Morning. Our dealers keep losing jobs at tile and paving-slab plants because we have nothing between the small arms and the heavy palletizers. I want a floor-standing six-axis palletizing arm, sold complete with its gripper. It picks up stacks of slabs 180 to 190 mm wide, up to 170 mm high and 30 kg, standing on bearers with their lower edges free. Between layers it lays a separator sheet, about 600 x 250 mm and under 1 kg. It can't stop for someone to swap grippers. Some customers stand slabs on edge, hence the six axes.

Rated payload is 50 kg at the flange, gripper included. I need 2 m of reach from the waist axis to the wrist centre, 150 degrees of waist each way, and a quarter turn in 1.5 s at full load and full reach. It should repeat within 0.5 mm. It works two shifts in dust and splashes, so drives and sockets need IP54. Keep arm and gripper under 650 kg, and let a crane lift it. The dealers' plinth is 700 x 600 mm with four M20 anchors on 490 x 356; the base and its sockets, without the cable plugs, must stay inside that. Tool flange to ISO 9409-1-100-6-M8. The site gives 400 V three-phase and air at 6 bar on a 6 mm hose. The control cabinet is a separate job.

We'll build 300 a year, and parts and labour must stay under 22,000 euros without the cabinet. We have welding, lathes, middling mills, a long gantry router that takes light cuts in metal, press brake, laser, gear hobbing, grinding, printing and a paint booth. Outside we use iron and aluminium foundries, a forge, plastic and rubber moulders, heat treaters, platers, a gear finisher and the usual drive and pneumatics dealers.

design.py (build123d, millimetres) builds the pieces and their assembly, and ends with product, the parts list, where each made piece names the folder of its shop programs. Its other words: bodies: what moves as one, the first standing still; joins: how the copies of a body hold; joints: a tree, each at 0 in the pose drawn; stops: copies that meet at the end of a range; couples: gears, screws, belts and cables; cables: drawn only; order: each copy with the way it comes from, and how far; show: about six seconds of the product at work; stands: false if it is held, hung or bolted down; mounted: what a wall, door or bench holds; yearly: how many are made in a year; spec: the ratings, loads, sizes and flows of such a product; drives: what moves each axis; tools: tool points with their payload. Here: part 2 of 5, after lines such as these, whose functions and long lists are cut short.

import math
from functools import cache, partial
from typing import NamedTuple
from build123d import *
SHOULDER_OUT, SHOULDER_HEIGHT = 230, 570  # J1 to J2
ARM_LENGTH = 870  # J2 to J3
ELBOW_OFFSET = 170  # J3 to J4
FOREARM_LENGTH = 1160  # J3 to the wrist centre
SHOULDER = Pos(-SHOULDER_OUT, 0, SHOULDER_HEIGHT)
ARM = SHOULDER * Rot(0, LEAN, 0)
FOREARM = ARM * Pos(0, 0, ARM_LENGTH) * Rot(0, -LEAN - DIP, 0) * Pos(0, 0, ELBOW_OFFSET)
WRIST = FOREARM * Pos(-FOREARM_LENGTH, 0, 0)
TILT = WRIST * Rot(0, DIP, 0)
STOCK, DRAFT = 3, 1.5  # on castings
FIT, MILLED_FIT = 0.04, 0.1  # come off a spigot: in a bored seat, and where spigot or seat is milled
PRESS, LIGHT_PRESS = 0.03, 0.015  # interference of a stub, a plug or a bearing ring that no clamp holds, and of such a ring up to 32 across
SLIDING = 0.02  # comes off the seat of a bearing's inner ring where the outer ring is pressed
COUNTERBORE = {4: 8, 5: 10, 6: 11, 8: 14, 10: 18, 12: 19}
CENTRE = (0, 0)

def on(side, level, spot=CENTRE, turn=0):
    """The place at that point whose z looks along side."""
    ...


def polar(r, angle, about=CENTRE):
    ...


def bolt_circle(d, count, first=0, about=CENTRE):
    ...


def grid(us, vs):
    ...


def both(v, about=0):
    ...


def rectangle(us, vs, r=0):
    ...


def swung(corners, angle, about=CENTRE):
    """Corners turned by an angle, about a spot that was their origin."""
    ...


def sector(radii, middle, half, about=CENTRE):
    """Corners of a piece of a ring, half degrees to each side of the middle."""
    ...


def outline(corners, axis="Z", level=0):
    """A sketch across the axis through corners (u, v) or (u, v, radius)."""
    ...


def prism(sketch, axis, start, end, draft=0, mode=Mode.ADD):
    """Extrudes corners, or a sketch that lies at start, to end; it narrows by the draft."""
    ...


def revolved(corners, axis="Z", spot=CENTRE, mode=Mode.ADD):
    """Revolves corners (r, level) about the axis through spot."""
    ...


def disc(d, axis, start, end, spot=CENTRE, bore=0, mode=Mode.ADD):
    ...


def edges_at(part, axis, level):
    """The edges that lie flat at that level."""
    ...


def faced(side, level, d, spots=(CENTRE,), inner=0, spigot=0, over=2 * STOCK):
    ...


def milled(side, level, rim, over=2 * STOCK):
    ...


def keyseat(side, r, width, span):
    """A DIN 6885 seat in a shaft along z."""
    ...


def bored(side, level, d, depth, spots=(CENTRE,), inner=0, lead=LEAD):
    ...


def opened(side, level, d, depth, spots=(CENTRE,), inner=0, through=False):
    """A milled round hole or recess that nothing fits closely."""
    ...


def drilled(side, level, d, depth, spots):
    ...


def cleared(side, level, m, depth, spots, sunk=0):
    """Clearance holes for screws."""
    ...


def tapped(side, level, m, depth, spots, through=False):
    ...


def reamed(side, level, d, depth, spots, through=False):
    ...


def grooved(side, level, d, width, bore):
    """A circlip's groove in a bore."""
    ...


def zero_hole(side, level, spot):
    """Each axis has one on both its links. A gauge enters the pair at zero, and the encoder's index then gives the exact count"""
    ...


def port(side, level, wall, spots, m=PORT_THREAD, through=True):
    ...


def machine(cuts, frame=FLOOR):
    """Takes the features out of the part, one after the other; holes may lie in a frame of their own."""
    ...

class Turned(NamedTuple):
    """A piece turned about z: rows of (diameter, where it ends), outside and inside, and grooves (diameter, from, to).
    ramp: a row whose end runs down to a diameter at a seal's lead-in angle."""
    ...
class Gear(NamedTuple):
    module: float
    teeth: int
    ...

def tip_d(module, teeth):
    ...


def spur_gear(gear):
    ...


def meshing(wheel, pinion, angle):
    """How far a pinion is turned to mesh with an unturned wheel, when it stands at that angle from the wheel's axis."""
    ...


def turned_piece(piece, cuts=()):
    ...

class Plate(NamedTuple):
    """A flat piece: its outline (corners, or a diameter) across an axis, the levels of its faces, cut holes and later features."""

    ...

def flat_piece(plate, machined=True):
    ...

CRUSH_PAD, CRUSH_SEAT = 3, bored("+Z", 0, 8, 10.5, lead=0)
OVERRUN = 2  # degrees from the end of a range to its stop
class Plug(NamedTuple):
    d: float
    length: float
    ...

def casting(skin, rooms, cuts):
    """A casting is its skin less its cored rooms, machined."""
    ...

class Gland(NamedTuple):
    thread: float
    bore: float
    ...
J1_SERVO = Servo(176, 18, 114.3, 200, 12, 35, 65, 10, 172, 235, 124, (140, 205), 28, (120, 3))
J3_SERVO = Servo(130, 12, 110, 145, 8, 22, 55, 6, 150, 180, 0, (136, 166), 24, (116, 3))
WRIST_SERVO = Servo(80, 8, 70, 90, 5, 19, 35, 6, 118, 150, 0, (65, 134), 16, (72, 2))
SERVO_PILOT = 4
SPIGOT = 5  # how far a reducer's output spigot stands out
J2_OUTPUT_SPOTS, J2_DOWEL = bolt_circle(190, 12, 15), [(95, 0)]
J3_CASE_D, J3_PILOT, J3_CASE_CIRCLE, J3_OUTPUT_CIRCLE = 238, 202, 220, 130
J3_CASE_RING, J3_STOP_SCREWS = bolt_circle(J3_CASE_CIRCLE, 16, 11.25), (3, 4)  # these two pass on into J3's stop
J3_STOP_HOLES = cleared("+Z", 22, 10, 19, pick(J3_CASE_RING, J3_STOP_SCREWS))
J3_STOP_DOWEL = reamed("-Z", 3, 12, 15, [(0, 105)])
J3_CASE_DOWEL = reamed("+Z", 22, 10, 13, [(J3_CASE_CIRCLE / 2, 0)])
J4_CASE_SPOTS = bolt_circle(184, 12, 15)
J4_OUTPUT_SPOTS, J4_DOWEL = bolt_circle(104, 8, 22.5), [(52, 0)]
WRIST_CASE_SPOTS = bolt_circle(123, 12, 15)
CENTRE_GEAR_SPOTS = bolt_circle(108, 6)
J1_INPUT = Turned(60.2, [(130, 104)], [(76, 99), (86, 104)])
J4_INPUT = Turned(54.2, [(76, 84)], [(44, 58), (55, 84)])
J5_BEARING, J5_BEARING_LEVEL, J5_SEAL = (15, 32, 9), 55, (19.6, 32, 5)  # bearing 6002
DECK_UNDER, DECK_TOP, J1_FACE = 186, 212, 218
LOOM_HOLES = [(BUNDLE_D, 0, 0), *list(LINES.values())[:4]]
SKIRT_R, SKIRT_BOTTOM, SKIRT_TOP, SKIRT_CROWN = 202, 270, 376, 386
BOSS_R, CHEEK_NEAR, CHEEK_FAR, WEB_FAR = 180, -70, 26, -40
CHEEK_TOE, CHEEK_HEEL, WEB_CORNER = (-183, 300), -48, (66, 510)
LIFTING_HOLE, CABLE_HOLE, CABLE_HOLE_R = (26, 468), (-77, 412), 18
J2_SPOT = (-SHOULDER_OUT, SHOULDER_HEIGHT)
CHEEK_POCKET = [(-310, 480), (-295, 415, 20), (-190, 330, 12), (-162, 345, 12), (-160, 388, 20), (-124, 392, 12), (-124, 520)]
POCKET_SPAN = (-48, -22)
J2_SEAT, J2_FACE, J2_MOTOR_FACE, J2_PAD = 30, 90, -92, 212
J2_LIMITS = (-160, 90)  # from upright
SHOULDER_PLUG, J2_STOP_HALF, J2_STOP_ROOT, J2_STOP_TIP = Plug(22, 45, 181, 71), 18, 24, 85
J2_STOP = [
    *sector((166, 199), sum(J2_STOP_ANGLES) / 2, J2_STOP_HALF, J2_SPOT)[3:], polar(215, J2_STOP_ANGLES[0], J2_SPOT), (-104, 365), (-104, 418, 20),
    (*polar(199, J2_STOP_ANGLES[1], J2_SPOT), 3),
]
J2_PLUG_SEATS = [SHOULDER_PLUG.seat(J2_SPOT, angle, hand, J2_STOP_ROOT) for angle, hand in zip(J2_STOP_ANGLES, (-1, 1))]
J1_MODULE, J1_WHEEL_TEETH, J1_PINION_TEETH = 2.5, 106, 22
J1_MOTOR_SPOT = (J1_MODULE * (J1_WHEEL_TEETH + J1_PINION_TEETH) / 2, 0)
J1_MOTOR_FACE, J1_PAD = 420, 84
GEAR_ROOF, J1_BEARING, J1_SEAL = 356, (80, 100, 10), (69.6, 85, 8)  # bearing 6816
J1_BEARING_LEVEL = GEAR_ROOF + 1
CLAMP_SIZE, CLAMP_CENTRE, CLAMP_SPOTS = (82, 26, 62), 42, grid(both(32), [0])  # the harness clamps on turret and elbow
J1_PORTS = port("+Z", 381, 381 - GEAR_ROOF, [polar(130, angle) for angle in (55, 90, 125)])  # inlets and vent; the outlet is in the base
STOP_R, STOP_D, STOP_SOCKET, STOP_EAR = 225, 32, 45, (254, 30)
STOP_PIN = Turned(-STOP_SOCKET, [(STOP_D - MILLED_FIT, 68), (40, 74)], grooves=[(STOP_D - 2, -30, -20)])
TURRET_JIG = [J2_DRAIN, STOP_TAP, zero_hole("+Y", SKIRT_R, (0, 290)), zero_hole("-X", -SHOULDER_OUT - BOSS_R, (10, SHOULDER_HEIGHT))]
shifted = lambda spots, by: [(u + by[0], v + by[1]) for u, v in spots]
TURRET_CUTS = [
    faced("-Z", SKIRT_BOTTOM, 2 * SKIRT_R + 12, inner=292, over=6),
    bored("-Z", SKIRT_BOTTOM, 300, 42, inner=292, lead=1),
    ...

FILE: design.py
def cheek_outline(rear):
    """The round boss, drawn down to the skirt by tangents; rear: the corners behind it."""

    def touch(spot, hand):
        du, dv = spot[0] - J2_SPOT[0], spot[1] - J2_SPOT[1]
        return polar(BOSS_R, math.degrees(math.atan2(dv, du) + hand * math.acos(BOSS_R / math.hypot(du, dv))), J2_SPOT)

    front, back = touch(CHEEK_TOE, -1), touch(rear[-1], 1)
    with BuildSketch(Plane.XZ) as sketch:
        with BuildLine():
            Polyline(front, CHEEK_TOE, (rear[0][0], CHEEK_TOE[1]), *rear[-1:], back)
            ThreePointArc(back, polar(BOSS_R, 135, J2_SPOT), front)
        make_face()
        if rear[-1] == WEB_CORNER:
            fillet(sketch.vertices().sort_by_distance(WEB_CORNER)[0], 25)
    return sketch.sketch


@cache
def turret_cheek():
    """The cheek at its full thickness, before the room behind its web is cored out."""
    with BuildPart() as part:
        prism(cheek_outline([WEB_CORNER]), "Y", 0, CHEEK_NEAR, DRAFT)
        fillet(edges_at(part, "Y", CHEEK_NEAR), 9)
    return part.part


@cache
def turret_skin():
    with BuildPart() as boss:
        heel = cheek_outline([(CHEEK_HEEL, SHOULDER_HEIGHT - 60)])
        prism(heel, "Y", 0, CHEEK_FAR, DRAFT)
        fillet(edges_at(boss, "Y", CHEEK_FAR), 6)
    with BuildPart() as recess:
        prism(rectangle((-150, 100), (CHEEK_TOE[1], 760)), "Y", WEB_FAR, 0)
        prism(heel, "Y", 0, WEB_FAR, mode=Mode.SUBTRACT)
    with BuildPart() as pad:
        x0, x1 = both(J1_PAD + 2, J1_MOTOR_SPOT[0])
        side = [(x0, SKIRT_TOP - 15), (x0, J1_MOTOR_FACE + 5.5), (x1, J1_MOTOR_FACE + 5.5), (x1, 380, 20), (198, 300, 12), (150, 300)]
        ear = [(190, SKIRT_BOTTOM - 4), (STOP_EAR[0], SKIRT_BOTTOM - 4), (STOP_EAR[0], 325, 10), (222, 362), (190, 362)]
        for corners, half in ((side, J1_PAD), (ear, STOP_EAR[1])):
            for y in both(half):
                prism(corners, "Y", 0, y, DRAFT)
    with BuildPart() as part:
        add(turret_cheek())
        add(recess.part, mode=Mode.SUBTRACT)
        add(boss.part)
        revolved([(0, SKIRT_BOTTOM - 5.8), (145, SKIRT_BOTTOM - 5.8), (SKIRT_R, SKIRT_BOTTOM - 1.5), (SKIRT_R, SKIRT_TOP, 16), (0, SKIRT_CROWN)])
        add(pad.part)
        revolved([(0, CHEEK_FAR - 5), (171, CHEEK_FAR - 5), (170, J2_SEAT + STOCK), (0, J2_SEAT + STOCK)], "Y", J2_SPOT)
        prism(J2_STOP, "Y", J2_STOP_ROOT, J2_STOP_TIP, DRAFT)
        square = rectangle(both(J2_PAD / 2 + 1, J2_SPOT[0]), both(J2_PAD / 2 + 1, J2_SPOT[1]), 20)
        prism(square, "Y", CHEEK_NEAR + 2, J2_MOTOR_FACE - STOCK, 3)
    return part.part


@cache
def turret_rooms():
    with BuildPart() as waist:
        revolved([(0, 220), (146, 226), (146, 314), (143, 322, 8), (143, GEAR_ROOF, 6), (34, GEAR_ROOF), (34, 440), (0, 442)])
        revolved([(0, 318), (36, 318, 6), (36, 470), (0, 472)], "Z", J1_MOTOR_SPOT)
    with BuildPart() as shoulder:
        revolved([(0, -130), (48, -130), (50, J2_MOTOR_FACE - STOCK), (50, POCKET_SPAN[0], 5), (122, POCKET_SPAN[0], 10), (138, -24),
                  (138, J2_SEAT + STOCK), (135, 80), (0, 80)], "Y", J2_SPOT)
        prism(CHEEK_POCKET, "Y", *POCKET_SPAN)
    with BuildPart() as cable_way:
        r = CABLE_HOLE_R
        revolved([(0, CHEEK_NEAR - 20), (r - 3, CHEEK_NEAR - 20), (r, CHEEK_NEAR), (r, CHEEK_FAR), (r - 3, CHEEK_FAR + 25), (0, CHEEK_FAR + 25)], "Y", CABLE_HOLE)
    return [waist.part, shoulder.part, cable_way.part]


def make_turret():
    with BuildPart() as part:
        add(casting(turret_skin(), turret_rooms(), [J1_PORTS, *TURRET_CUTS, *TURRET_JIG]))
        for seat in J2_PLUG_SEATS:
            machine([CRUSH_SEAT], seat)
    return part.part


def make_stop_pin():
    return turned_piece(STOP_PIN)


CENTRE_GEAR_FACE = J1_FACE + J1_INPUT.end
CENTRE_GEAR_HOLES = cleared("+Z", 351, 8, 351 - CENTRE_GEAR_FACE, CENTRE_GEAR_SPOTS, sunk=9)
CENTRE_GEAR = Gear(
    J1_MODULE, J1_WHEEL_TEETH, (326, 351),
    Turned(CENTRE_GEAR_FACE - 4, [(86 - FIT, CENTRE_GEAR_FACE), (130, 326), (tip_d(J1_MODULE, J1_WHEEL_TEETH), 351), (86, J1_BEARING_LEVEL),
                                  (J1_BEARING[0] - SLIDING, J1_BEARING_LEVEL + J1_BEARING[2] - 0.5)], [(72, J1_BEARING_LEVEL + J1_BEARING[2] - 0.5)]),
    cuts=[CENTRE_GEAR_HOLES, opened("+Z", 351, 44, 25, bolt_circle(186, 6, 30), through=True)],
)


def pinion(motor, module, teeth, span, hub, set_screw):
    """A pinion that is keyed on a motor's shaft, against its shoulder; a set screw stands opposite the key."""
    end = -SERVO_PILOT - 2
    blank = Turned(span[0], [(tip_d(module, teeth), span[1]), (hub, end)], [(motor.shaft, end)])
    return Gear(module, teeth, span, blank, motor.key, [tapped("-X", -hub / 2, set_screw, (hub - motor.shaft) / 2 + 1, [(0, end - 9)], True)])


def drawn_pinion(motor, module, teeth, span, hub, seat):
    """A pinion whose solid teeth stand beyond the motor's shaft. A screw in the shaft's end, with its head at seat, draws the keyed hub
    against the shoulder; the keyway runs out in a cross hole."""
    end, floor = -SERVO_PILOT - 2, -motor.reach - 1
    relief = floor + motor.key / 2 + 2
    cuts = [
        bored("+Z", end, motor.shaft, end - floor),
        cleared("-Z", span[0], motor.tap.d, floor - span[0], [CENTRE], sunk=seat - span[0]),
        drilled("+X", hub / 2, motor.key + 2, (hub - motor.shaft) / 2 + 2, [(0, relief)]),
    ]
    return Gear(module, teeth, span, Turned(span[0], [(tip_d(module, teeth), span[1]), (hub, end)]), motor.key, cuts, (motor.shaft, floor, relief))


J1_PINION = drawn_pinion(J1_SERVO, J1_MODULE, J1_PINION_TEETH, (324 - J1_MOTOR_FACE, 353 - J1_MOTOR_FACE), 48, -81)
J1_MOTOR = on("+Z", J1_MOTOR_FACE, J1_MOTOR_SPOT, 90)
J1_ROTOR = on("+Z", J1_MOTOR_FACE, J1_MOTOR_SPOT, meshing(CENTRE_GEAR, J1_PINION, 0))
J2 = SHOULDER * on("-Y", J2_FACE)
J2_OUTPUT = ARM * on("-Y", J2_FACE)
J2_MOTOR = SHOULDER * on("-Y", J2_MOTOR_FACE, turn=180)
J2_ROTOR = SHOULDER * on("-Y", J2_MOTOR_FACE)


@cache
def make_shoulder_plug():
    return turned_piece(SHOULDER_PLUG.turned)


def make_centre_gear():
    return spur_gear(CENTRE_GEAR)


def make_waist_pinion():
    return spur_gear(J1_PINION)


CLAMP_HOLES = cleared("+Z", CLAMP_SIZE[2], 6, CLAMP_SIZE[2], CLAMP_SPOTS, sunk=4)


@cache
def make_harness_clamp():
    x, y, z = CLAMP_SIZE
    with BuildPart() as part:
        prism(rectangle(both(x / 2), both(y / 2), 5), "Z", 0, z)
        for d, u, v in LOOM_HOLES:
            disc(d, "Y", *both(y / 2), (u, CLAMP_CENTRE + v), mode=Mode.SUBTRACT)
        machine([CLAMP_HOLES])
    return part.part


# ---------------------------------------------------------------- Lower arm: z runs from J2 to J3; two round ends and hollow-curved edges
ARM_HUB_R, ARM_HEAD_R, ARM_EDGE_R = 165, 124, 1800
ARM_NEAR, ARM_FAR, ARM_WALL = 120, 204, 10
ARM_PARTING = (ARM_NEAR + ARM_FAR) / 2
ARM_LAND, HUB_FLOOR = ARM_FAR + 2, 122
ELBOW_SPOT = (0, ARM_LENGTH)
HUB_OPENING, HEAD_OPENING = 224, 152
HARNESS_EXIT, EXIT_OPENING, EXIT_LAND = (0, 630), 60, 102  # the only hole in the box between its ends, with a thick rim
HUB_COVER_SPOTS = bolt_circle(246, 6, 30)
HEAD_COVER_SPOTS = bolt_circle(168, 4, 0)
ARM_COVER_SPOTS = bolt_circle(86, 4)
COVER_SPOTS = HUB_COVER_SPOTS + shifted(HEAD_COVER_SPOTS, ELBOW_SPOT) + shifted(ARM_COVER_SPOTS, HARNESS_EXIT)
J2_LUG_TIP, HUB_FACE_D = 58, 286
J2_LUG_FLANK = swung(  # it flares into the hub
    [(r, flare - SHOULDER_PLUG.reach, corner) for r, flare, corner in ((140, 40, 0), (162, 0, 12), (197, 0, 3))],
    180 - (J2_LIMITS[1] - J2_LIMITS[0]) / 2 - OVERRUN - J2_STOP_HALF,
)
J2_LUG = swung([*J2_LUG_FLANK, (217, 0, 180), *[(u, -v, r) for u, v, r in J2_LUG_FLANK[::-1]]], 90)  # its flanks meet the plugs squarely
ARM_EARTH = tapped("+Y", HUB_FLOOR, 5, 10.5, [polar(72, angle) for angle in both(30, 90)])
ARM_JIG = [zero_hole("-X", 3 - ARM_HUB_R, (104, 0)), zero_hole("+X", ARM_HEAD_R, (150, ARM_LENGTH))]
J2_OUTPUT_HOLES = cleared("-Y", J2_FACE, 16, HUB_FLOOR - J2_FACE, J2_OUTPUT_SPOTS)
ARM_DOWEL = bored("-Y", J2_FACE, 10, 12, J2_DOWEL, lead=0)
J3_CASE_TURN = 25
# Sixteen M10 hold J3's case against 10,000 N m by friction; its stop gives 7,700 at most. The pilot centres it, and a diamond pin keeps the zero
J3_CASE_SPOTS = swung(J3_CASE_RING, -J3_CASE_TURN, ELBOW_SPOT)
ARM_HEAD_DOWEL = bored("-Y", ARM_NEAR, 10, 14, swung(J3_CASE_DOWEL.spots, -J3_CASE_TURN, ELBOW_SPOT), lead=0)
J3_CASE_SEAT, J3_CORE = 175, J3_PILOT - 7
J3_CASE_HOLES = cleared("-Y", ARM_NEAR, 10, J3_CASE_SEAT - ARM_NEAR, J3_CASE_SPOTS)
J3_CASE_SINKS = opened("+Y", ARM_LAND + STOCK, COUNTERBORE[10], ARM_LAND + STOCK - J3_CASE_SEAT, J3_CASE_SPOTS)
J3_HOLD_DOWNS = cleared("+Y", ARM_LAND, 6, 21, bolt_circle(168, 4, 45, ELBOW_SPOT))  # hold it for machining; the cover closes them
ARM_HUB_CUTS = [
    faced("-Y", J2_FACE, HUB_FACE_D, inner=112, over=4),
    bored("-Y", J2_FACE, 120, SPIGOT + 1, inner=112),
    faced("+Y", HUB_FLOOR, HUB_OPENING - 4, inner=112, over=4),
    ARM_EARTH,
]
ARM_CUTS = [
    faced("-Y", ARM_NEAR, J3_CASE_D + 6, [ELBOW_SPOT], inner=J3_CORE, over=4),
    bored("-Y", ARM_NEAR, J3_PILOT, 50, [ELBOW_SPOT], inner=J3_CORE, lead=1),
    J3_CASE_SINKS,
    faced("+Y", ARM_LAND, 276, inner=HUB_OPENING, over=4),
    faced("+Y", ARM_LAND, 190, [ELBOW_SPOT], inner=HEAD_OPENING, over=4),
    faced("+Y", ARM_LAND, EXIT_LAND + 10, [HARNESS_EXIT], inner=EXIT_OPENING, over=4),
    tapped("+Y", ARM_LAND, 5, 9, COVER_SPOTS),
]


def arm_outline(inset=0):
    to_hub, to_head = ARM_EDGE_R + ARM_HUB_R, ARM_EDGE_R + ARM_HEAD_R
    along = (to_hub**2 - to_head**2 + ARM_LENGTH**2) / (2 * ARM_LENGTH)
    across = math.sqrt(to_hub**2 - along**2)
    hub, head = ARM_HUB_R - inset, ARM_HEAD_R - inset
    low, high = (across * hub / to_hub, along * hub / to_hub), (across * head / to_head, ARM_LENGTH + (along - ARM_LENGTH) * head / to_head)
    waist = (across - ARM_EDGE_R - inset, along)
    other = lambda spot: (-spot[0], spot[1])
    with BuildSketch(Plane.XZ.offset(-ARM_PARTING)) as sketch:
        with BuildLine():
            ThreePointArc(other(low), (0, -hub), low)
            ThreePointArc(low, waist, high)
            ThreePointArc(high, (0, ARM_LENGTH + head), other(high))
            ThreePointArc(other(high), other(waist), other(low))
        make_face()
    return sketch.sketch


@cache
def lower_arm_skin():
    top = ARM_LAND + STOCK
    with BuildPart() as lug:
        prism(J2_LUG, "Y", ARM_NEAR + 2, J2_LUG_TIP, 1.5)
        passing = [(ARM_HUB_R - 1, J2_LUG_TIP), (ARM_HUB_R - 1.5, 74, 20), (HUB_FACE_D / 2 + 3, J2_FACE - 1, 10)]  # the reducer's flange and screws
        revolved([(0, J2_LUG_TIP), *passing, (0, J2_FACE - 1)], "Y", mode=Mode.SUBTRACT)
    with BuildPart() as part:
        for level in (ARM_NEAR, ARM_FAR):
            prism(arm_outline(), "Y", ARM_PARTING, level, 2)
            fillet(edges_at(part, "Y", level), 12)
        revolved([(0, J2_FACE - STOCK), (ARM_HUB_R - 4, J2_FACE - STOCK), (ARM_HUB_R - 3, ARM_NEAR + 14), (0, ARM_NEAR + 14)], "Y")
        add(lug.part)
        revolved([(0, ARM_NEAR - STOCK), (J3_CASE_D / 2, ARM_NEAR - STOCK), (J3_CASE_D / 2 + 1, ARM_NEAR + 14), (0, ARM_NEAR + 14)], "Y", ELBOW_SPOT)
        revolved([(0, ARM_FAR - 5), (136, ARM_FAR - 5), (134, top), (0, top)], "Y")
        revolved([(0, ARM_FAR - 5), (93, ARM_FAR - 5), (91, top), (0, top)], "Y", ELBOW_SPOT)
        revolved([(0, ARM_FAR - 5), (EXIT_LAND / 2 + 2, ARM_FAR - 5), (EXIT_LAND / 2, top), (0, top)], "Y", HARNESS_EXIT)
    return part.part


@cache
def lower_arm_rooms():
    top = ARM_LAND + STOCK
    with BuildPart() as room:
        prism(arm_outline(ARM_WALL + 1), "Y", ARM_PARTING, ARM_NEAR + ARM_WALL, 2)
        prism(arm_outline(ARM_WALL + 1), "Y", ARM_PARTING, ARM_FAR - ARM_WALL, 2)
        fillet(edges_at(room, "Y", ARM_NEAR + ARM_WALL) + edges_at(room, "Y", ARM_FAR - ARM_WALL), 8)
        disc(2 * ARM_HEAD_R, "Y", ARM_NEAR, ARM_FAR, ELBOW_SPOT, mode=Mode.SUBTRACT)
        for r, spot in ((132, CENTRE), (EXIT_LAND / 2, HARNESS_EXIT)):  # the rims under the covers' screws
            revolved([(0, ARM_FAR - 14), (r, ARM_FAR - 14), (r + 12, ARM_FAR - 8), (0, ARM_FAR - 8)], "Y", spot, Mode.SUBTRACT)
        revolved([(0, J2_FACE - 35), (54, J2_FACE - 35), (56, J2_FACE - STOCK), (56, HUB_FLOOR + STOCK), (110, HUB_FLOOR + STOCK, 2), (120, ARM_NEAR + 16),
                  (HUB_OPENING / 2, ARM_PARTING), (HUB_OPENING / 2, top), (HUB_OPENING / 2 - 2, top + 35), (0, top + 35)], "Y")
        revolved([(0, ARM_PARTING), (EXIT_OPENING / 2, ARM_PARTING), (EXIT_OPENING / 2, top), (EXIT_OPENING / 2 - 2, top + 35), (0, top + 35)], "Y", HARNESS_EXIT)
    with BuildPart() as head:
        r = J3_CORE / 2
        revolved([(0, ARM_NEAR - 35), (r - 2.5, ARM_NEAR - 35), (r, ARM_NEAR - STOCK), (r, 184, 5), (HEAD_OPENING / 2, 190, 4), (HEAD_OPENING / 2, top),
                  (HEAD_OPENING / 2 - 2, top + 35), (0, top + 35)], "Y", ELBOW_SPOT)
    return [room.part, head.part]


def make_lower_arm():
    return casting(lower_arm_skin(), lower_arm_rooms(), [J2_OUTPUT_HOLES, J3_CASE_HOLES, J3_HOLD_DOWNS, ARM_DOWEL, ARM_HEAD_DOWEL, *ARM_HUB_CUTS, *ARM_CUTS, *ARM_JIG])


COVER = 3
COVER_SPAN, COVER_TOP = (ARM_LAND, ARM_LAND + COVER), ARM_LAND + COVER
HARNESS_GLAND = Gland(40, 30, 46, 28)
cover_holes = lambda spots: cleared("+Y", COVER_TOP, 5, COVER, spots)
gland_hole = lambda spot: drilled("+Y", COVER_TOP, HARNESS_GLAND.thread + 0.5, COVER, [spot])
HUB_COVER = Plate(266, "Y", COVER_SPAN, [cover_holes(HUB_COVER_SPOTS), gland_hole(CENTRE)])
HEAD_COVER = Plate(182, "Y", COVER_SPAN, [cover_holes(HEAD_COVER_SPOTS)])
ARM_COVER = Plate(EXIT_LAND, "Y", COVER_SPAN, [cover_holes(ARM_COVER_SPOTS), gland_hole(CENTRE)])
ARM_HEAD = ARM * Pos(0, 0, ARM_LENGTH)


def make_hub_cover():
    return flat_piece(HUB_COVER)


def make_head_cover():
    return flat_piece(HEAD_COVER)


def make_arm_cover():
    return flat_piece(ARM_COVER)


# ---------------------------------------------------------------- Elbow housing: a drum on the forearm's axis over a barrel on J3
DRUM_R, DRUM_FRONT, DRUM_REAR, DRUM_CAST = 102, -196, -17, -10
BARREL_R, BARREL_SHOULDER, BARREL_NECK_R = 108, 69, 80.5
BREAST_SLOPE, BREAST_BLEND = 60, 20  # the barrel's front runs up to the drum as a hollow breast, past the bulkhead
J3_SPOT, J3_FACE, J3_MOTOR_FACE = (0, -ELBOW_OFFSET), 98, -35
J3_PAD_TOP = J3_SPOT[1] + J3_SERVO.flange / 2  # the pad ends flush with the motor's flange, and covers its O-ring's groove
SHELF, SHELF_CORNER = -96, 22  # the barrel is cut down to here under the wrist motors
EAR_FRONT, NEAR_EAR = -88, (-154, -77, 15)  # outer y, lower and upper z
FAR_EAR = [  # it ties the drum to J3's neck, and bears the plugs of J3's stop
    (DRUM_CAST, SHELF + 1), (DRUM_CAST, -4), (EAR_FRONT, -4, 20), (EAR_FRONT, -60, 10), (-64, -92), (-64, -195), (100, -195), (126, -158, 40), (126, SHELF + 1, 14),
]
BARREL_WALL, BARREL_ROOM = 14, (-3, 52)
GEAR_ROOM_R, BULKHEAD = 84, (-98, -77)
J4_FACE, J4_BEARING, J4_BEARING_LEVEL = -230, (55, 80, 13), -95  # bearing 6911
J4_CLIP_GROOVE = grooved("+X", J4_BEARING_LEVEL + J4_BEARING[2] + 2.65, 83.5, 2.65, J4_BEARING[1])  # DIN 472
MOTOR_PLATE_THICK = 16
MOTOR_FACE = DRUM_REAR + MOTOR_PLATE_THICK
WRIST_MODULE = 1.5
REAR_STAGES = {  # teeth of wheel and pinion, the motor's angle about the forearm, and the span of the wheel's teeth
    "J4": (106, 44, 196, (-72, -60)),
    "J5": (69, 33, -41, (-53, -41)),
    "J6": (40, 28, 240, (-36, -24)),
}
MOTOR_SPOTS = {name: polar(WRIST_MODULE * (wheel + small) / 2, angle) for name, (wheel, small, angle, _) in REAR_STAGES.items()}
MOTOR_BOLTS = {name: WRIST_SERVO.bolts(spot) for name, spot in MOTOR_SPOTS.items()}
LONG_BOLTS = {"J4": (1, 2), "J5": (3,), "J6": (2,)}  # these pass through the plate into the housing
motor_bolts = lambda long: [spot for name, spots in MOTOR_BOLTS.items() for k, spot in enumerate(spots) if (k in LONG_BOLTS[name]) == long]
PLATE_SPOTS = [polar(93, angle) for angle in (20, 55, 90, 125, 157)]
PLATE_DOWELS = [polar(93, angle) for angle in (37, 141)]
ELBOW_PAD, ELBOW_CLAMP_SPOT = 104, (-112, 0)
ELBOW_PAD_X, ELBOW_PAD_HALF = (-162, -96), 43
ELBOW_EARTH = tapped("+Y", ELBOW_PAD, 5, 10.5, [(-150, 26)])
J3_LIMITS = (-85, 95)  # from square
# J3's stop is a steel sector on the reducer's case. It runs in a track round the housing's neck, with a plug in each end of the track.
# A plug takes 670 J in 13 mm and reaches 72 kN. The sector's hardened dowel shears at 100 kN, and its two screws at 84 more
ELBOW_PLUG, ELBOW_STOP_HALF = Plug(20, 28, 107, 86), 16
ELBOW_STOP = Plate(
    sector((88, 124), 90, ELBOW_STOP_HALF), "Z", (-22, 3),
    cuts=[tapped("+Z", 3, 10, 25, J3_STOP_HOLES.spots, True), reamed("+Z", 3, 12, 25, J3_STOP_DOWEL.spots, True)],
)
J3_LUG_TIP, J3_TRACK_R, J3_TRACK_ROUND = 99, 130, (20, 10, 7)
J3_STOP_ANGLES = [(270 - J3_CASE_TURN + limit + hand * (OVERRUN + ELBOW_STOP_HALF), -hand) for hand, limit in zip((-1, 1), J3_LIMITS)]
J3_TRACK_ENDS = [swung([(r, -hand * ELBOW_PLUG.reach) for r in (40, 200)], angle, J3_SPOT) for angle, hand in J3_STOP_ANGLES]
J3_PLUG_SEATS = [ELBOW_PLUG.seat(J3_SPOT, *end, J3_FACE + STOCK, ELBOW_PLUG.reach) for end in J3_STOP_ANGLES]
J4_PORT, J4_DRAIN = port("+Z", DRUM_R, 18, [(-120, 0)]), Rot(145, 0, 0)  # the same port again, turned to lie beside the breast
GREASE_WAYS = drilled("+X", BULKHEAD[1], 10, BULKHEAD[1] - BULKHEAD[0], grid([0], both(72)))  # join the spur gears' room to J4's
CROWN_X, CROWN_HALF, CROWN_TOP = -56, (18, 44), 111  # a pad across the top of the drum, with two screws for a user's valve or bracket
CROWN_TAPS = tapped("+Z", CROWN_TOP, 8, 14, grid([CROWN_X], both(30)))
ELBOW_JIG = [J4_PORT, GREASE_WAYS, CROWN_TAPS, zero_hole("+X", BARREL_R, (-14, -ELBOW_OFFSET)), zero_hole("+Y", DRUM_R, (-184, 0))]
J3_OUTPUT_SPOTS = bolt_circle(J3_OUTPUT_CIRCLE, 12, 15, J3_SPOT)
J3_DOWEL = reamed("+Y", J3_FACE, 8, 10, [polar(J3_OUTPUT_CIRCLE / 2, 0, J3_SPOT)])
J3_PORTS = port("-Y", J3_MOTOR_FACE, 33, [polar(78, angle, J3_SPOT) for angle in (180, 270)])
PLATE_DOWEL_HOLES = reamed("+X", DRUM_REAR, 6, 8, PLATE_DOWELS)
ELBOW_CUTS = [
    faced("-X", DRUM_FRONT, 2 * DRUM_R + 8, inner=159, over=7),
    bored("-X", DRUM_FRONT, 166, 46, inner=159, lead=1),
    tapped("-X", DRUM_FRONT, 8, 20, J4_CASE_SPOTS),
    milled("+X", DRUM_REAR, rectangle((NEAR_EAR[0] - 16, DRUM_R + 40), (SHELF + 1.5, DRUM_R + 12), 40), over=9),
    bored("+X", BULKHEAD[1], J4_BEARING[1] - PRESS, BULKHEAD[1] - J4_BEARING_LEVEL, inner=72),
    J4_CLIP_GROOVE,
    tapped("+X", DRUM_REAR, 6, 17, PLATE_SPOTS),
    tapped("+X", DRUM_REAR, 5, 14, motor_bolts(True)),
    PLATE_DOWEL_HOLES,
    faced("+Y", J3_FACE, 2 * BARREL_NECK_R + 8, [J3_SPOT], inner=72, over=4),
    bored("+Y", J3_FACE, 80, SPIGOT + 1, [J3_SPOT], inner=72),
    tapped("+Y", J3_FACE, 10, 22, J3_OUTPUT_SPOTS),
    J3_DOWEL,
    milled("+Y", ELBOW_PAD, rectangle((ELBOW_PAD_X[0] - 8, ELBOW_PAD_X[1] + 8), both(ELBOW_PAD_HALF + 8, ELBOW_CLAMP_SPOT[1]), 10), over=4),
    ELBOW_EARTH,
    tapped("+Y", ELBOW_PAD, 6, 14, shifted([spot[::-1] for spot in CLAMP_SPOTS], ELBOW_CLAMP_SPOT)),
    milled("-Y", J3_MOTOR_FACE, rectangle(both(96), (J3_SPOT[1] - 96, J3_PAD_TOP + STOCK), 10), over=4),
    bored("-Y", J3_MOTOR_FACE, J3_SERVO.pilot, SERVO_PILOT + 1, [J3_SPOT], inner=100),
    tapped("-Y", J3_MOTOR_FACE, 8, 22, J3_SERVO.bolts(J3_SPOT)),
    J3_PORTS,
]


def barrel_outline(inset, top, corner=0):
    """Round below, upright behind, and sloping up to the drum in front."""
    r, slope = BARREL_R - inset, math.radians(BREAST_SLOPE)
    x, z = -r * math.tan(slope / 2), J3_SPOT[1] - r
    return [(x, z, r), (r, z, r), (r, top, corner), (x - (top - z) / math.tan(slope), top, corner)]


def stop_track():
    with BuildSketch(Plane.XZ.offset(-J3_FACE - STOCK)) as sketch:
        with Locations(J3_SPOT):
            Circle(J3_TRACK_R)
            Circle(BARREL_NECK_R, mode=Mode.SUBTRACT)
        add(outline([*J3_TRACK_ENDS[0], (0, 100), *J3_TRACK_ENDS[1][::-1]]), mode=Mode.SUBTRACT)
        for r, rounding in zip((BARREL_NECK_R, J3_TRACK_R), J3_TRACK_ROUND):
            fillet([v for v in sketch.vertices() if v.Y > J3_SPOT[1] + 10 and abs(math.dist((v.X, v.Y), J3_SPOT) - r) < 0.01], rounding)
    with BuildPart() as track:
        prism(sketch.sketch, "Y", J3_FACE + STOCK, BARREL_SHOULDER, DRAFT)
        fillet(edges_at(track, "Y", BARREL_SHOULDER), J3_TRACK_ROUND[2])
    return track.part


@cache
def elbow_housing_skin():
    slope, rear = math.tan(math.radians(DRAFT)), DRUM_REAR + STOCK

    def barrel(top, corner=0):
        with BuildPart(mode=Mode.PRIVATE) as solid:
            for y in (J3_MOTOR_FACE + 2, BARREL_SHOULDER):
                prism(barrel_outline(0, top, corner), "Y", 0, y, DRAFT)
                fillet(edges_at(solid, "Y", y), 10)
        return solid.part

    with BuildPart() as front:
        add(barrel(-40))
        revolved([(0, DRUM_FRONT - 6), (78, DRUM_FRONT - 6), (DRUM_R, DRUM_FRONT - STOCK), (DRUM_R, 150), (0, 150)], "X")
        on_drum = lambda spot: abs(math.hypot(spot.Y, spot.Z) - DRUM_R) < 0.01 and DRUM_FRONT < spot.X < 140 and spot.Z < -20
        fillet([e for e in front.edges() if on_drum(e @ 0.2) and on_drum(e @ 0.8)], BREAST_BLEND)
        split(bisect_by=Plane.YZ.offset(rear), keep=Keep.BOTTOM)
        revolved([(0, rear), (DRUM_R - 1, rear), (0, rear + 3)], "X")
    with BuildPart() as back:
        add(barrel(SHELF, SHELF_CORNER))
        split(bisect_by=Plane.YZ.offset(rear), keep=Keep.TOP)
    with BuildPart() as ear:
        y, low, high = NEAR_EAR
        grow = abs(y) * slope
        prism([(EAR_FRONT - grow, low - grow, 20), (rear + grow, low - grow), (rear + grow, high + grow), (EAR_FRONT - grow, high + grow, 20)], "Y", 0, y, DRAFT)
        fillet([e for e in edges_at(ear, "Y", y) if e.center().X < DRUM_REAR - 5], 14)
    with BuildPart() as pads:
        revolved([(0, -20), (88.5, -20), (88, J3_MOTOR_FACE - STOCK), (0, J3_MOTOR_FACE - STOCK)], "Y", J3_SPOT)
        prism(rectangle(both(100), (J3_PAD_TOP, 0)), "Y", 0, -50, mode=Mode.SUBTRACT)
        disc(2 * BARREL_NECK_R + 4, "Y", BARREL_SHOULDER - 5, J3_FACE + STOCK, J3_SPOT)
        prism(rectangle(both(100), (SHELF - 2.5, 0)), "Y", 0, 110, mode=Mode.SUBTRACT)
    with BuildPart() as part:
        for solid in (front, back, ear, pads):
            add(solid.part)
        prism(FAR_EAR, "Y", 0, J3_LUG_TIP, DRAFT)
        add(stop_track(), mode=Mode.SUBTRACT)
        pad = rectangle(ELBOW_PAD_X, both(ELBOW_PAD_HALF, ELBOW_CLAMP_SPOT[1]), 8)
        prism(pad, "Y", 87, ELBOW_PAD + STOCK, 3)
        for y in both(CROWN_HALF[1]):
            prism(rectangle(both(CROWN_HALF[0], CROWN_X), (GEAR_ROOM_R - 4, CROWN_TOP), 6), "Y", 0, y, DRAFT)
    return part.part


@cache
def elbow_housing_rooms():
    front, rear = DRUM_FRONT - 45, DRUM_REAR + 50
    pockets = {name: tip_d(WRIST_MODULE, REAR_STAGES[name][1]) / 2 + 3.5 for name in ("J4", "J5")}
    with BuildSketch(Plane.YZ.offset(BULKHEAD[1])) as gear_room:
        Circle(GEAR_ROOM_R)
        with Locations(MOTOR_SPOTS["J4"]):
            Circle(pockets["J4"])
        fillet([v for v in gear_room.vertices() if v.X < -GEAR_ROOM_R / 2 and abs(math.hypot(v.X, v.Y) - GEAR_ROOM_R) < 0.01], 12)
    with BuildPart() as drum:
        prism(gear_room.sketch, "X", BULKHEAD[1], rear)
        fillet(edges_at(drum, "X", BULKHEAD[1]), 5)
        revolved([(0, front - 2), (79.5, front), (79.5, -146), (86, -134, 10), (86, BULKHEAD[0], 8), (36, BULKHEAD[0]), (36, BULKHEAD[1] + 1), (0, BULKHEAD[1] + 1)], "X")
        floor = REAR_STAGES["J5"][3][0] - 4.5
        revolved([(0, floor), (pockets["J5"], floor, 3), (pockets["J5"], rear - 4), (0, rear - 3)], "X", MOTOR_SPOTS["J5"])
    with BuildPart() as hollow:
        prism(barrel_outline(BARREL_WALL, SHELF - 16, 14), "Y", *BARREL_ROOM)
        fillet(hollow.edges().filter_by(Plane.XZ), 12)
        revolved([(0, -75), (48, -75), (50, J3_MOTOR_FACE - STOCK), (50, 0), (66, 10), (66, 50), (52, 64, 6), (36, 64, 4), (36, J3_FACE + STOCK),
                  (34, J3_FACE + 40), (0, J3_FACE + 40)], "Y", J3_SPOT)
    return [drum.part, hollow.part]


def make_elbow_housing():
    with BuildPart() as part:
        add(casting(elbow_housing_skin(), elbow_housing_rooms(), [*ELBOW_CUTS, *ELBOW_JIG]))
        machine([J4_PORT], J4_DRAIN)
        for seat in J3_PLUG_SEATS:
            machine([CRUSH_SEAT], seat)
    return part.part


PLATE_HOLES = cleared("+X", MOTOR_FACE, 6, MOTOR_PLATE_THICK, PLATE_SPOTS)
PLATE_PORT = port("+X", MOTOR_FACE, MOTOR_PLATE_THICK, [(0, 62)])
MOTOR_PLATE_CUTS = [
    bored("+X", MOTOR_FACE, WRIST_SERVO.pilot, MOTOR_PLATE_THICK, list(MOTOR_SPOTS.values())),
    PLATE_HOLES,
    cleared("+X", MOTOR_FACE, 5, MOTOR_PLATE_THICK, motor_bolts(True)),
    tapped("+X", MOTOR_FACE, 5, 10.5, motor_bolts(False)),
    reamed("+X", MOTOR_FACE, 6, MOTOR_PLATE_THICK, PLATE_DOWELS, True),
    PLATE_PORT,
]


def motor_plate_outline():
    with BuildSketch(Plane.YZ.offset(DRUM_REAR)) as sketch:
        Circle(DRUM_R)
        add(outline(rectangle((NEAR_EAR[0], 0), NEAR_EAR[1:], 14)))
        add(outline(rectangle((0, J3_FACE), (SHELF + 3, 0), 6)))
        add(outline(rectangle(both(DRUM_R), (SHELF + 3, SHELF - 20))), mode=Mode.SUBTRACT)
        corners = [v for v in sketch.vertices() if abs(math.hypot(v.X, v.Y) - DRUM_R) < 0.01 and abs(v.Y) > 1 and v.Y > SHELF + 4]
        fillet(corners, 12)
    return sketch.sketch


def make_motor_plate():
    with BuildPart() as part:
        prism(motor_plate_outline(), "X", DRUM_REAR, MOTOR_FACE)
        machine(MOTOR_PLATE_CUTS)
    return part.part


ELBOW = FOREARM * Pos(0, 0, -ELBOW_OFFSET)
J3 = ELBOW * on("+Y", J3_FACE)
J3_CASE = ARM_HEAD * on("+Y", J3_FACE, turn=J3_CASE_TURN)
J3_MOTOR = ELBOW * on("-Y", J3_MOTOR_FACE)
ALONG = FOREARM * on("+X", 0)  # z runs along the forearm, toward the motors
J4 = FOREARM * on("+X", J4_FACE)

# The wheels behind J4, and their pinions
SHAFT_BEARING, STUB_BEARING = (15, 24, 5), (30, 42, 7)  # 6802, 6806
STUB_BEARING_LEVEL, STUB_END = -63, -37.5


def rear_wheel(name, start, boss, bore):
    teeth, _, _, span = REAR_STAGES[name]
    return Gear(WRIST_MODULE, teeth, span, Turned(start, [(boss, span[0]), (tip_d(WRIST_MODULE, teeth), span[1])], [(bore, span[1])]), 5)


WHEELS = {
    "J4": rear_wheel("J4", J4_BEARING_LEVEL + J4_BEARING[2], 62.5, J4_BEARING[0]),
    "J5": rear_wheel("J5", STUB_BEARING_LEVEL + STUB_BEARING[2], 33.5, STUB_BEARING[0]),
    "J6": rear_wheel("J6", STUB_END, 17.8, SHAFT_BEARING[0]),
}
PINION_SPANS = {name: (span[0] - 1 - MOTOR_FACE, span[1] + 1 - MOTOR_FACE) for name, (*_, span) in REAR_STAGES.items()}
PINIONS = {
    **{name: drawn_pinion(WRIST_SERVO, WRIST_MODULE, REAR_STAGES[name][1], PINION_SPANS[name], 34, -46) for name in ("J4", "J5")},
    "J6": pinion(WRIST_SERVO, WRIST_MODULE, REAR_STAGES["J6"][1], PINION_SPANS["J6"], 34, 5),
}

MOTORS = {name: FOREARM * on("+X", MOTOR_FACE, spot) for name, spot in MOTOR_SPOTS.items()}
ROTORS = {name: MOTORS[name] * Rot(0, 0, meshing(WHEELS[name], PINIONS[name], stage[2])) for name, stage in REAR_STAGES.items()}
ROLL_SLEEVE = Turned(-171, [(55 - FIT, J4_FACE + J4_INPUT.end), (60, J4_BEARING_LEVEL), (55, -55)], [(43, -66), (STUB_BEARING[1], -55)], [(52, -60, -57.85)])
ROLL_SLEEVE_CUTS = [keyseat("+X", 27.5, 5, (-167, -151)), keyseat("+X", 27.5, 5, (-72, -62))]
SEAL_TRACK_D = 34
J4_SEAL = (SEAL_TRACK_D - 0.4, 45, 7)  # closes the reducer's bore round the bend tube


def make_elbow_stop():
    return flat_piece(ELBOW_STOP)


@cache
def make_elbow_plug():
    return turned_piece(ELBOW_PLUG.turned)


def make_roll_wheel():
    return spur_gear(WHEELS["J4"])


def make_bend_wheel():
    return spur_gear(WHEELS["J5"])


def make_twist_wheel():
    return spur_gear(WHEELS["J6"])


def make_roll_pinion():
    return spur_gear(PINIONS["J4"])


def make_bend_pinion():
    return spur_gear(PINIONS["J5"])


def make_twist_pinion():
    return spur_gear(PINIONS["J6"])


def make_roll_sleeve():
    return turned_piece(ROLL_SLEEVE, ROLL_SLEEVE_CUTS)


# ---------------------------------------------------------------- Forearm: a stepped hub and a slim tube
HUB_D, HUB_FRONT, HUB_WALL, HUB_BORE = 180, -305, 22, 126
TUBE_REAR_SPOTS, TUBE_REAR_DOWEL = bolt_circle(144, 10), [polar(72, 90)]
TUBE_FRONT_SPOTS, TUBE_FRONT_DOWEL = bolt_circle(108, 8, 22.5), [polar(54, 90)]
FOREARM_HUB = Turned(HUB_FRONT, [(HUB_D - 12, HUB_FRONT + 8), (HUB_D, J4_FACE)], [(HUB_BORE, J4_FACE - HUB_WALL), (70, J4_FACE)])
HUB_HOLES = cleared("+Z", J4_FACE, 10, HUB_WALL, J4_OUTPUT_SPOTS)
HUB_DOWELS = [reamed("+Z", J4_FACE, 8, 10, J4_DOWEL), reamed("-Z", HUB_FRONT, 8, 10, TUBE_REAR_DOWEL)]
HUB_CUTS = [HUB_HOLES, tapped("-Z", HUB_FRONT, 8, 18, TUBE_REAR_SPOTS), *HUB_DOWELS]
HUB_ZERO = zero_hole("+X", HUB_D / 2, (0, J4_FACE - 14))


def make_forearm_hub():
    return turned_piece(FOREARM_HUB, [*HUB_CUTS, HUB_ZERO])


WRIST_REAR = 330  # from the wrist centre
INPUT_BEARING, INPUT_BEARING_LEVEL = (30, 72, 19), 299  # 6306
TUBE_FRONT = WRIST_REAR - FOREARM_LENGTH
TUBE_NOSE = INPUT_BEARING_LEVEL + INPUT_BEARING[2] - FOREARM_LENGTH  # it clamps the bearing
TUBE_D, TUBE_BORE = (88, 92), 70  # front and rear
REAR_FLANGE, FRONT_FLANGE = (162, 16), (126, 14)
GUIDE_X, GUIDE_LEVEL, GUIDE_THICK = (-445, -757), 52, 12  # two bosses: one carries the hose guide, the other is the user's, and closed by a screw
GUIDE_SLOTS = [milled("+Z", GUIDE_LEVEL, rectangle(both(GUIDE_THICK / 2 + 0.2, x), both(22), 5), over=4) for x in GUIDE_X]  # keep a guide from turning
TUBE_REAR_HOLES = cleared("+X", HUB_FRONT, 8, REAR_FLANGE[1] + STOCK, TUBE_REAR_SPOTS)
TUBE_FRONT_HOLES = cleared("-X", TUBE_FRONT, 8, FRONT_FLANGE[1] + STOCK, TUBE_FRONT_SPOTS)
TUBE_SEATS = [  # behind the flanges, for the screws' heads
    faced("-X", HUB_FRONT - REAR_FLANGE[1], REAR_FLANGE[0] + 4, spigot=128, over=6),
    faced("+X", TUBE_FRONT + FRONT_FLANGE[1], FRONT_FLANGE[0] + 4, spigot=94, over=6),
]
TUBE_CUTS = [
    *TUBE_SEATS,
    faced("+X", HUB_FRONT + 6, HUB_BORE + 14, inner=TUBE_BORE, over=7),
    faced("+X", HUB_FRONT, REAR_FLANGE[0] + 10, spigot=HUB_BORE - MILLED_FIT, over=7),
    TUBE_REAR_HOLES,
    reamed("+X", HUB_FRONT, 8, 11, TUBE_REAR_DOWEL),
    faced("-X", TUBE_NOSE, INPUT_BEARING[1] + 14, inner=58, over=7),
    faced("-X", TUBE_FRONT, FRONT_FLANGE[0] + 10, spigot=INPUT_BEARING[1] - MILLED_FIT, over=12),
    TUBE_FRONT_HOLES,
    reamed("-X", TUBE_FRONT, 8, 9, TUBE_FRONT_DOWEL),
    *GUIDE_SLOTS,
    tapped("+Z", GUIDE_LEVEL, 6, 10, grid(GUIDE_X, [0])),
]


@cache
def forearm_tube_skin():
    rear, front = HUB_FRONT - REAR_FLANGE[1], TUBE_FRONT + FRONT_FLANGE[1]
    with BuildPart() as part:
        revolved([(0, TUBE_NOSE - 4), (39, TUBE_NOSE - STOCK), (39.5, TUBE_FRONT - 5, 3), (FRONT_FLANGE[0] / 2, TUBE_FRONT - STOCK),
                  (FRONT_FLANGE[0] / 2, front + 2), (TUBE_D[0] / 2, front + 4, 3), (TUBE_D[1] / 2, rear - 6, 14), (REAR_FLANGE[0] / 2, rear - 2),
                  (REAR_FLANGE[0] / 2, HUB_FRONT + STOCK), (66.5, HUB_FRONT + 4.5, 3), (66, HUB_FRONT + 6 + STOCK - 1), (34, HUB_FRONT + 11), (0, HUB_FRONT + 11)], "X")
        for x in GUIDE_X:
            revolved([(0, 38), (12, 38), (10.5, GUIDE_LEVEL + STOCK), (0, GUIDE_LEVEL + STOCK)], "Z", (x, 0))
    return part.part


@cache
def forearm_tube_rooms():
    with BuildPart() as room:
        revolved([(0, TUBE_NOSE - 62), (29, TUBE_NOSE - 60), (29, TUBE_FRONT + 10), (TUBE_BORE / 2 - 1, TUBE_FRONT + 40),
                  (TUBE_BORE / 2, HUB_FRONT + 70), (0, HUB_FRONT + 72)], "X")
    return [room.part]


def make_forearm_tube():
    return casting(forearm_tube_skin(), forearm_tube_rooms(), TUBE_CUTS)


LINE_LANE = 180  # the tool line runs along the far side, where its coil passes the wrist cover
GUIDE_EYE, GUIDE_EYE_R, GUIDE_FOOT = (LINE_LANE, -25), 18, 10
GUIDE_GLAND = Gland(20, 10, 24, 24, GUIDE_THICK)  # holds the line fast between its two coils
GUIDE_HOLE = cleared("+Z", GUIDE_LEVEL + GUIDE_FOOT, 6, GUIDE_FOOT, [CENTRE])
GUIDE_TAP = tapped("+X", GUIDE_THICK / 2, GUIDE_GLAND.thread, GUIDE_THICK, [GUIDE_EYE], True)
GUIDE_END = [(LINE_LANE + u * GUIDE_EYE_R, GUIDE_EYE[1] + v * GUIDE_EYE_R, 14) for u, v in ((-1, -1), (1, -1), (1, 1))]
HOSE_GUIDE = Plate(
    [(-10, GUIDE_LEVEL), (20, GUIDE_LEVEL, 20), (64, 8, 40), *GUIDE_END, (150, GUIDE_EYE[1] + GUIDE_EYE_R, 40), (74, 24, 40),
     (28, GUIDE_LEVEL + GUIDE_FOOT, 20), (-10, GUIDE_LEVEL + GUIDE_FOOT, 2)],
    "X", both(GUIDE_THICK / 2), cuts=[GUIDE_HOLE, GUIDE_TAP],
)


def make_hose_guide():
    return flat_piece(HOSE_GUIDE)


# ---------------------------------------------------------------- Wrist drive: levels count from a bevel pair's apex
BEND_APEX, TWIST_APEX = 254, 184  # behind the wrist centre
BELT_SLACK, BELT_THICK = 2, 1.8  # belts of 710 and 570 are this much too long; an idler takes it up
IDLER_D, IDLER_HUB, IDLER_THROW, IDLER_TOP = 32, 20, 3.5, 122.5  # a half turn of its eccentric hub takes up 1.2 to 3 mm
IDLER_SUNK = 2.5
MITRE_MODULE, MITRE_TEETH, MITRE_FRONT, MITRE_BACK = 2, 30, 21, 45
CROSS_BEARING, CARTRIDGE_D, CARTRIDGE_FACE, CARTRIDGE_END = (15, 35, 11), 65, 62, 90  # 6202
CROSS_BEARING_LEVELS = (MITRE_BACK, CARTRIDGE_END - CROSS_BEARING[2])
PULLEY_TEETH, PULLEY_D, PULLEY_FLANGE, PULLEY_END = 40, 62.5, (68, 1.5), 114  # 5GT: J5 pulls 190 N at rated torque and 400 N at peak
BELT_SPAN, BELT_PLAY = (101.5, 121.5), 0.5  # against a flange, a belt still passes 1.2 above the screws' heads
END_WASHER = (6.4, 18, 1.6)
CARTRIDGE_SPOTS = bolt_circle(77, 4, 45)
CARTRIDGE = Turned(
    MITRE_BACK, [(CARTRIDGE_D - FIT, CARTRIDGE_FACE), (88, CARTRIDGE_FACE + 6), (68, CARTRIDGE_END - 13.5), (CARTRIDGE_D - SLIDING, CARTRIDGE_END)],
    [(CROSS_BEARING[1], MITRE_BACK + CROSS_BEARING[2]), (30, CROSS_BEARING_LEVELS[1]), (CROSS_BEARING[1], CARTRIDGE_END)],
)
CARTRIDGE_HOLES = cleared("+Z", CARTRIDGE_FACE + 6, 5, 6, CARTRIDGE_SPOTS)
CLIP_GROOVE_D, CLIP_GROOVE = 14.3, 1.1  # DIN 471 for 15
CROSS_SHAFT = Turned(  # the shaft that has no pulley takes a circlip behind its outer bearing
    MITRE_FRONT + 0.5, [(15, MITRE_BACK + CROSS_BEARING[2]), (19, CROSS_BEARING_LEVELS[1]), (15, PULLEY_END - 0.5)],
    grooves=[(CLIP_GROOVE_D, CARTRIDGE_END, CARTRIDGE_END + CLIP_GROOVE)],
)
CROSS_SEATS = [keyseat("+X", 7.5, 5, (26, 42)), keyseat("+X", 7.5, 5, (94, 110))]
CROSS_SHAFT_CUTS = [*CROSS_SEATS, tapped("-Z", CROSS_SHAFT.start, 6, 13, [CENTRE]), tapped("+Z", CROSS_SHAFT.end, 6, 13, [CENTRE])]
CARTRIDGES = [WRIST * on("+Y", 0, (BEND_APEX, 0)), WRIST * on("-Y", 0, (TWIST_APEX, 0)), TILT * on("-Y", 0), TILT * on("-X", 0)]
CROSS_SHAFTS = [place * Rot(0, 0, gaps * 180 / MITRE_TEETH) for place, gaps in zip(CARTRIDGES, (1, 1, 0, 1))]
ALONG_WRIST = WRIST * on("+X", 0)

# The bend shaft is a tube with a stub pressed into each end, which holds 75 N m against 13 at peak. The tube's two bores are ground in one
# holding, and so are each stub's spigot and bearing seats, so that the shaft runs true
BEND_NOSE, BEND_COLLAR, TUBE_STOP = BEND_APEX + MITRE_FRONT - 4, 335, -95
BEND_TUBE_D, BEND_TUBE_BORE, STUB_D, STUB_GRIP = 35, 29, 30, 25
BEND_TUBE_SPAN = (BEND_COLLAR - FOREARM_LENGTH, TUBE_STOP)
SEAL_TRACK = both(12, J4_FACE)  # hardened and plunge-ground for J4's seal; the tube is ground on to its end, flush with the rear stub's edge
BEND_TUBE_SEATS = [bored(side, level, STUB_D, STUB_GRIP + 2, lead=0) for side, level in zip(("-Z", "+Z"), BEND_TUBE_SPAN)]
FRONT_STUB = Turned(
    BEND_NOSE, [(INPUT_BEARING[0], INPUT_BEARING_LEVEL + INPUT_BEARING[2]), (BEND_TUBE_D, BEND_COLLAR), (STUB_D + PRESS, BEND_COLLAR + STUB_GRIP)],
    [(SHAFT_BEARING[1], BEND_NOSE + SHAFT_BEARING[2]), (20, BEND_COLLAR + STUB_GRIP)], [(28.6, BEND_NOSE + 2.4, BEND_NOSE + 4)],
)
BEND_KEYWAY = 31  # begins here in the bend mitre gear, behind its teeth
FRONT_STUB_SEAT = keyseat("+X", 15, 5, both(6, BEND_APEX + BEND_KEYWAY + 7))
REAR_STUB = Turned(
    TUBE_STOP - STUB_GRIP, [(STUB_D + PRESS, TUBE_STOP), (BEND_TUBE_D, STUB_BEARING_LEVEL), (STUB_BEARING[0], STUB_END)],
    [(20, STUB_END - SHAFT_BEARING[2]), (SHAFT_BEARING[1], STUB_END)], [(28.6, -41, -39.4)], ramp=(1, 32),  # it opens the lip of J4's seal
)
REAR_STUB_SEAT = keyseat("+X", 15, 5, (-53.5, -43.5))

# The twist shaft's gear lies between two bearings, and gives 0.02 at peak torque: the 6802 in the front stub, and a 6902 in a post
NOSE_X, NOSE_D, NOSE_SEAT, NOSE_FLAT, NOSE_BEARING = 166, 36, 79, 4, (15, 28, 7)
NOSE = WRIST * on("-Z", 0, (NOSE_X, 0))
NOSE_POST = Turned(-19, [(NOSE_D - FIT, NOSE_SEAT), (60, NOSE_SEAT + 6)])
NOSE_SPOTS, NOSE_DOWEL = bolt_circle(48, 3), [(-24, 0)]
NOSE_HOLES = cleared("+Z", NOSE_POST.end, 5, 6, NOSE_SPOTS)
NOSE_CUTS = [
    NOSE_HOLES,
    reamed("+Z", NOSE_POST.end, 6, 6, NOSE_DOWEL, True),
    milled("+X", NOSE_FLAT, rectangle(both(30), (-32, 20), 10), over=NOSE_D / 2 - NOSE_FLAT),
    bored("+X", NOSE_FLAT, NOSE_BEARING[1] - LIGHT_PRESS, NOSE_BEARING[2]),
    drilled("+X", NOSE_FLAT - NOSE_BEARING[2], 20, NOSE_D / 2, [CENTRE]),
]
NOSE_BEARING_LEVEL = NOSE_X + NOSE_FLAT - NOSE_BEARING[2]
TWIST_GEAR = TWIST_APEX + MITRE_FRONT - FOREARM_LENGTH
TWIST_SHIM = (15.1, 21, 1)  # one before the gear, and one behind the spur wheel, chosen from 0.4 to 1.6 to leave the twist shaft 0.1 of end play
TWIST_SHAFT_D, TWIST_COLLAR_D = 15, 16
TWIST_SHAFT = Turned(NOSE_BEARING_LEVEL - 1 - FOREARM_LENGTH, [
    (TWIST_SHAFT_D, NOSE_X + NOSE_FLAT + 5 - FOREARM_LENGTH), (TWIST_COLLAR_D, TWIST_GEAR - TWIST_SHIM[2]), (TWIST_SHAFT_D, REAR_STAGES["J6"][3][1] + TWIST_SHIM[2]),
])
TWIST_SEATS = [keyseat("+X", 7.5, 5, (TWIST_GEAR + 5, TWIST_GEAR + 21)), keyseat("+X", 7.5, 5, (-36, -26))]
TWIST_TAP = tapped("+Z", TWIST_SHAFT.end, 6, 13, [CENTRE])
STEADY_SPAN, STEADY_D = both(10, -465), 21  # halfway along the twist shaft, which would whirl at 2,560 rpm without it
TWIST_SPACER = Turned(TWIST_APEX + MITRE_BACK, [(20, BEND_NOSE - 0.8), (17.8, BEND_NOSE)], [(15.1, BEND_NOSE)])  # sets the gear's mounting distance

# The cover closes the J5 reducer's grease room, and carries its input in a bearing that lies inside the pulley
INPUT_COVER_RIM, INPUT_COVER_TOP, INPUT_COVER_ROOF = 52, 53.5, 49.2
INPUT_COVER = Turned(
    45, [(133, INPUT_COVER_RIM), (100, INPUT_COVER_TOP), (42, J5_BEARING_LEVEL + J5_BEARING[2] + 1.5)],
    [(113, INPUT_COVER_ROOF), (J5_BEARING[1] - LIGHT_PRESS, J5_BEARING_LEVEL + J5_BEARING[2]), (28, J5_BEARING_LEVEL + J5_BEARING[2] + 1.5)],
)
INPUT_COVER_HOLES = cleared("+Z", INPUT_COVER_RIM, 5, INPUT_COVER_RIM - INPUT_COVER.start, WRIST_CASE_SPOTS)
J5_PORTS = tapped("+Z", INPUT_COVER_TOP, 6, INPUT_COVER_TOP - INPUT_COVER_ROOF, bolt_circle(84, 2, 90), True)  # grease inlet and outlet
INPUT_PULLEY_BELL = 46
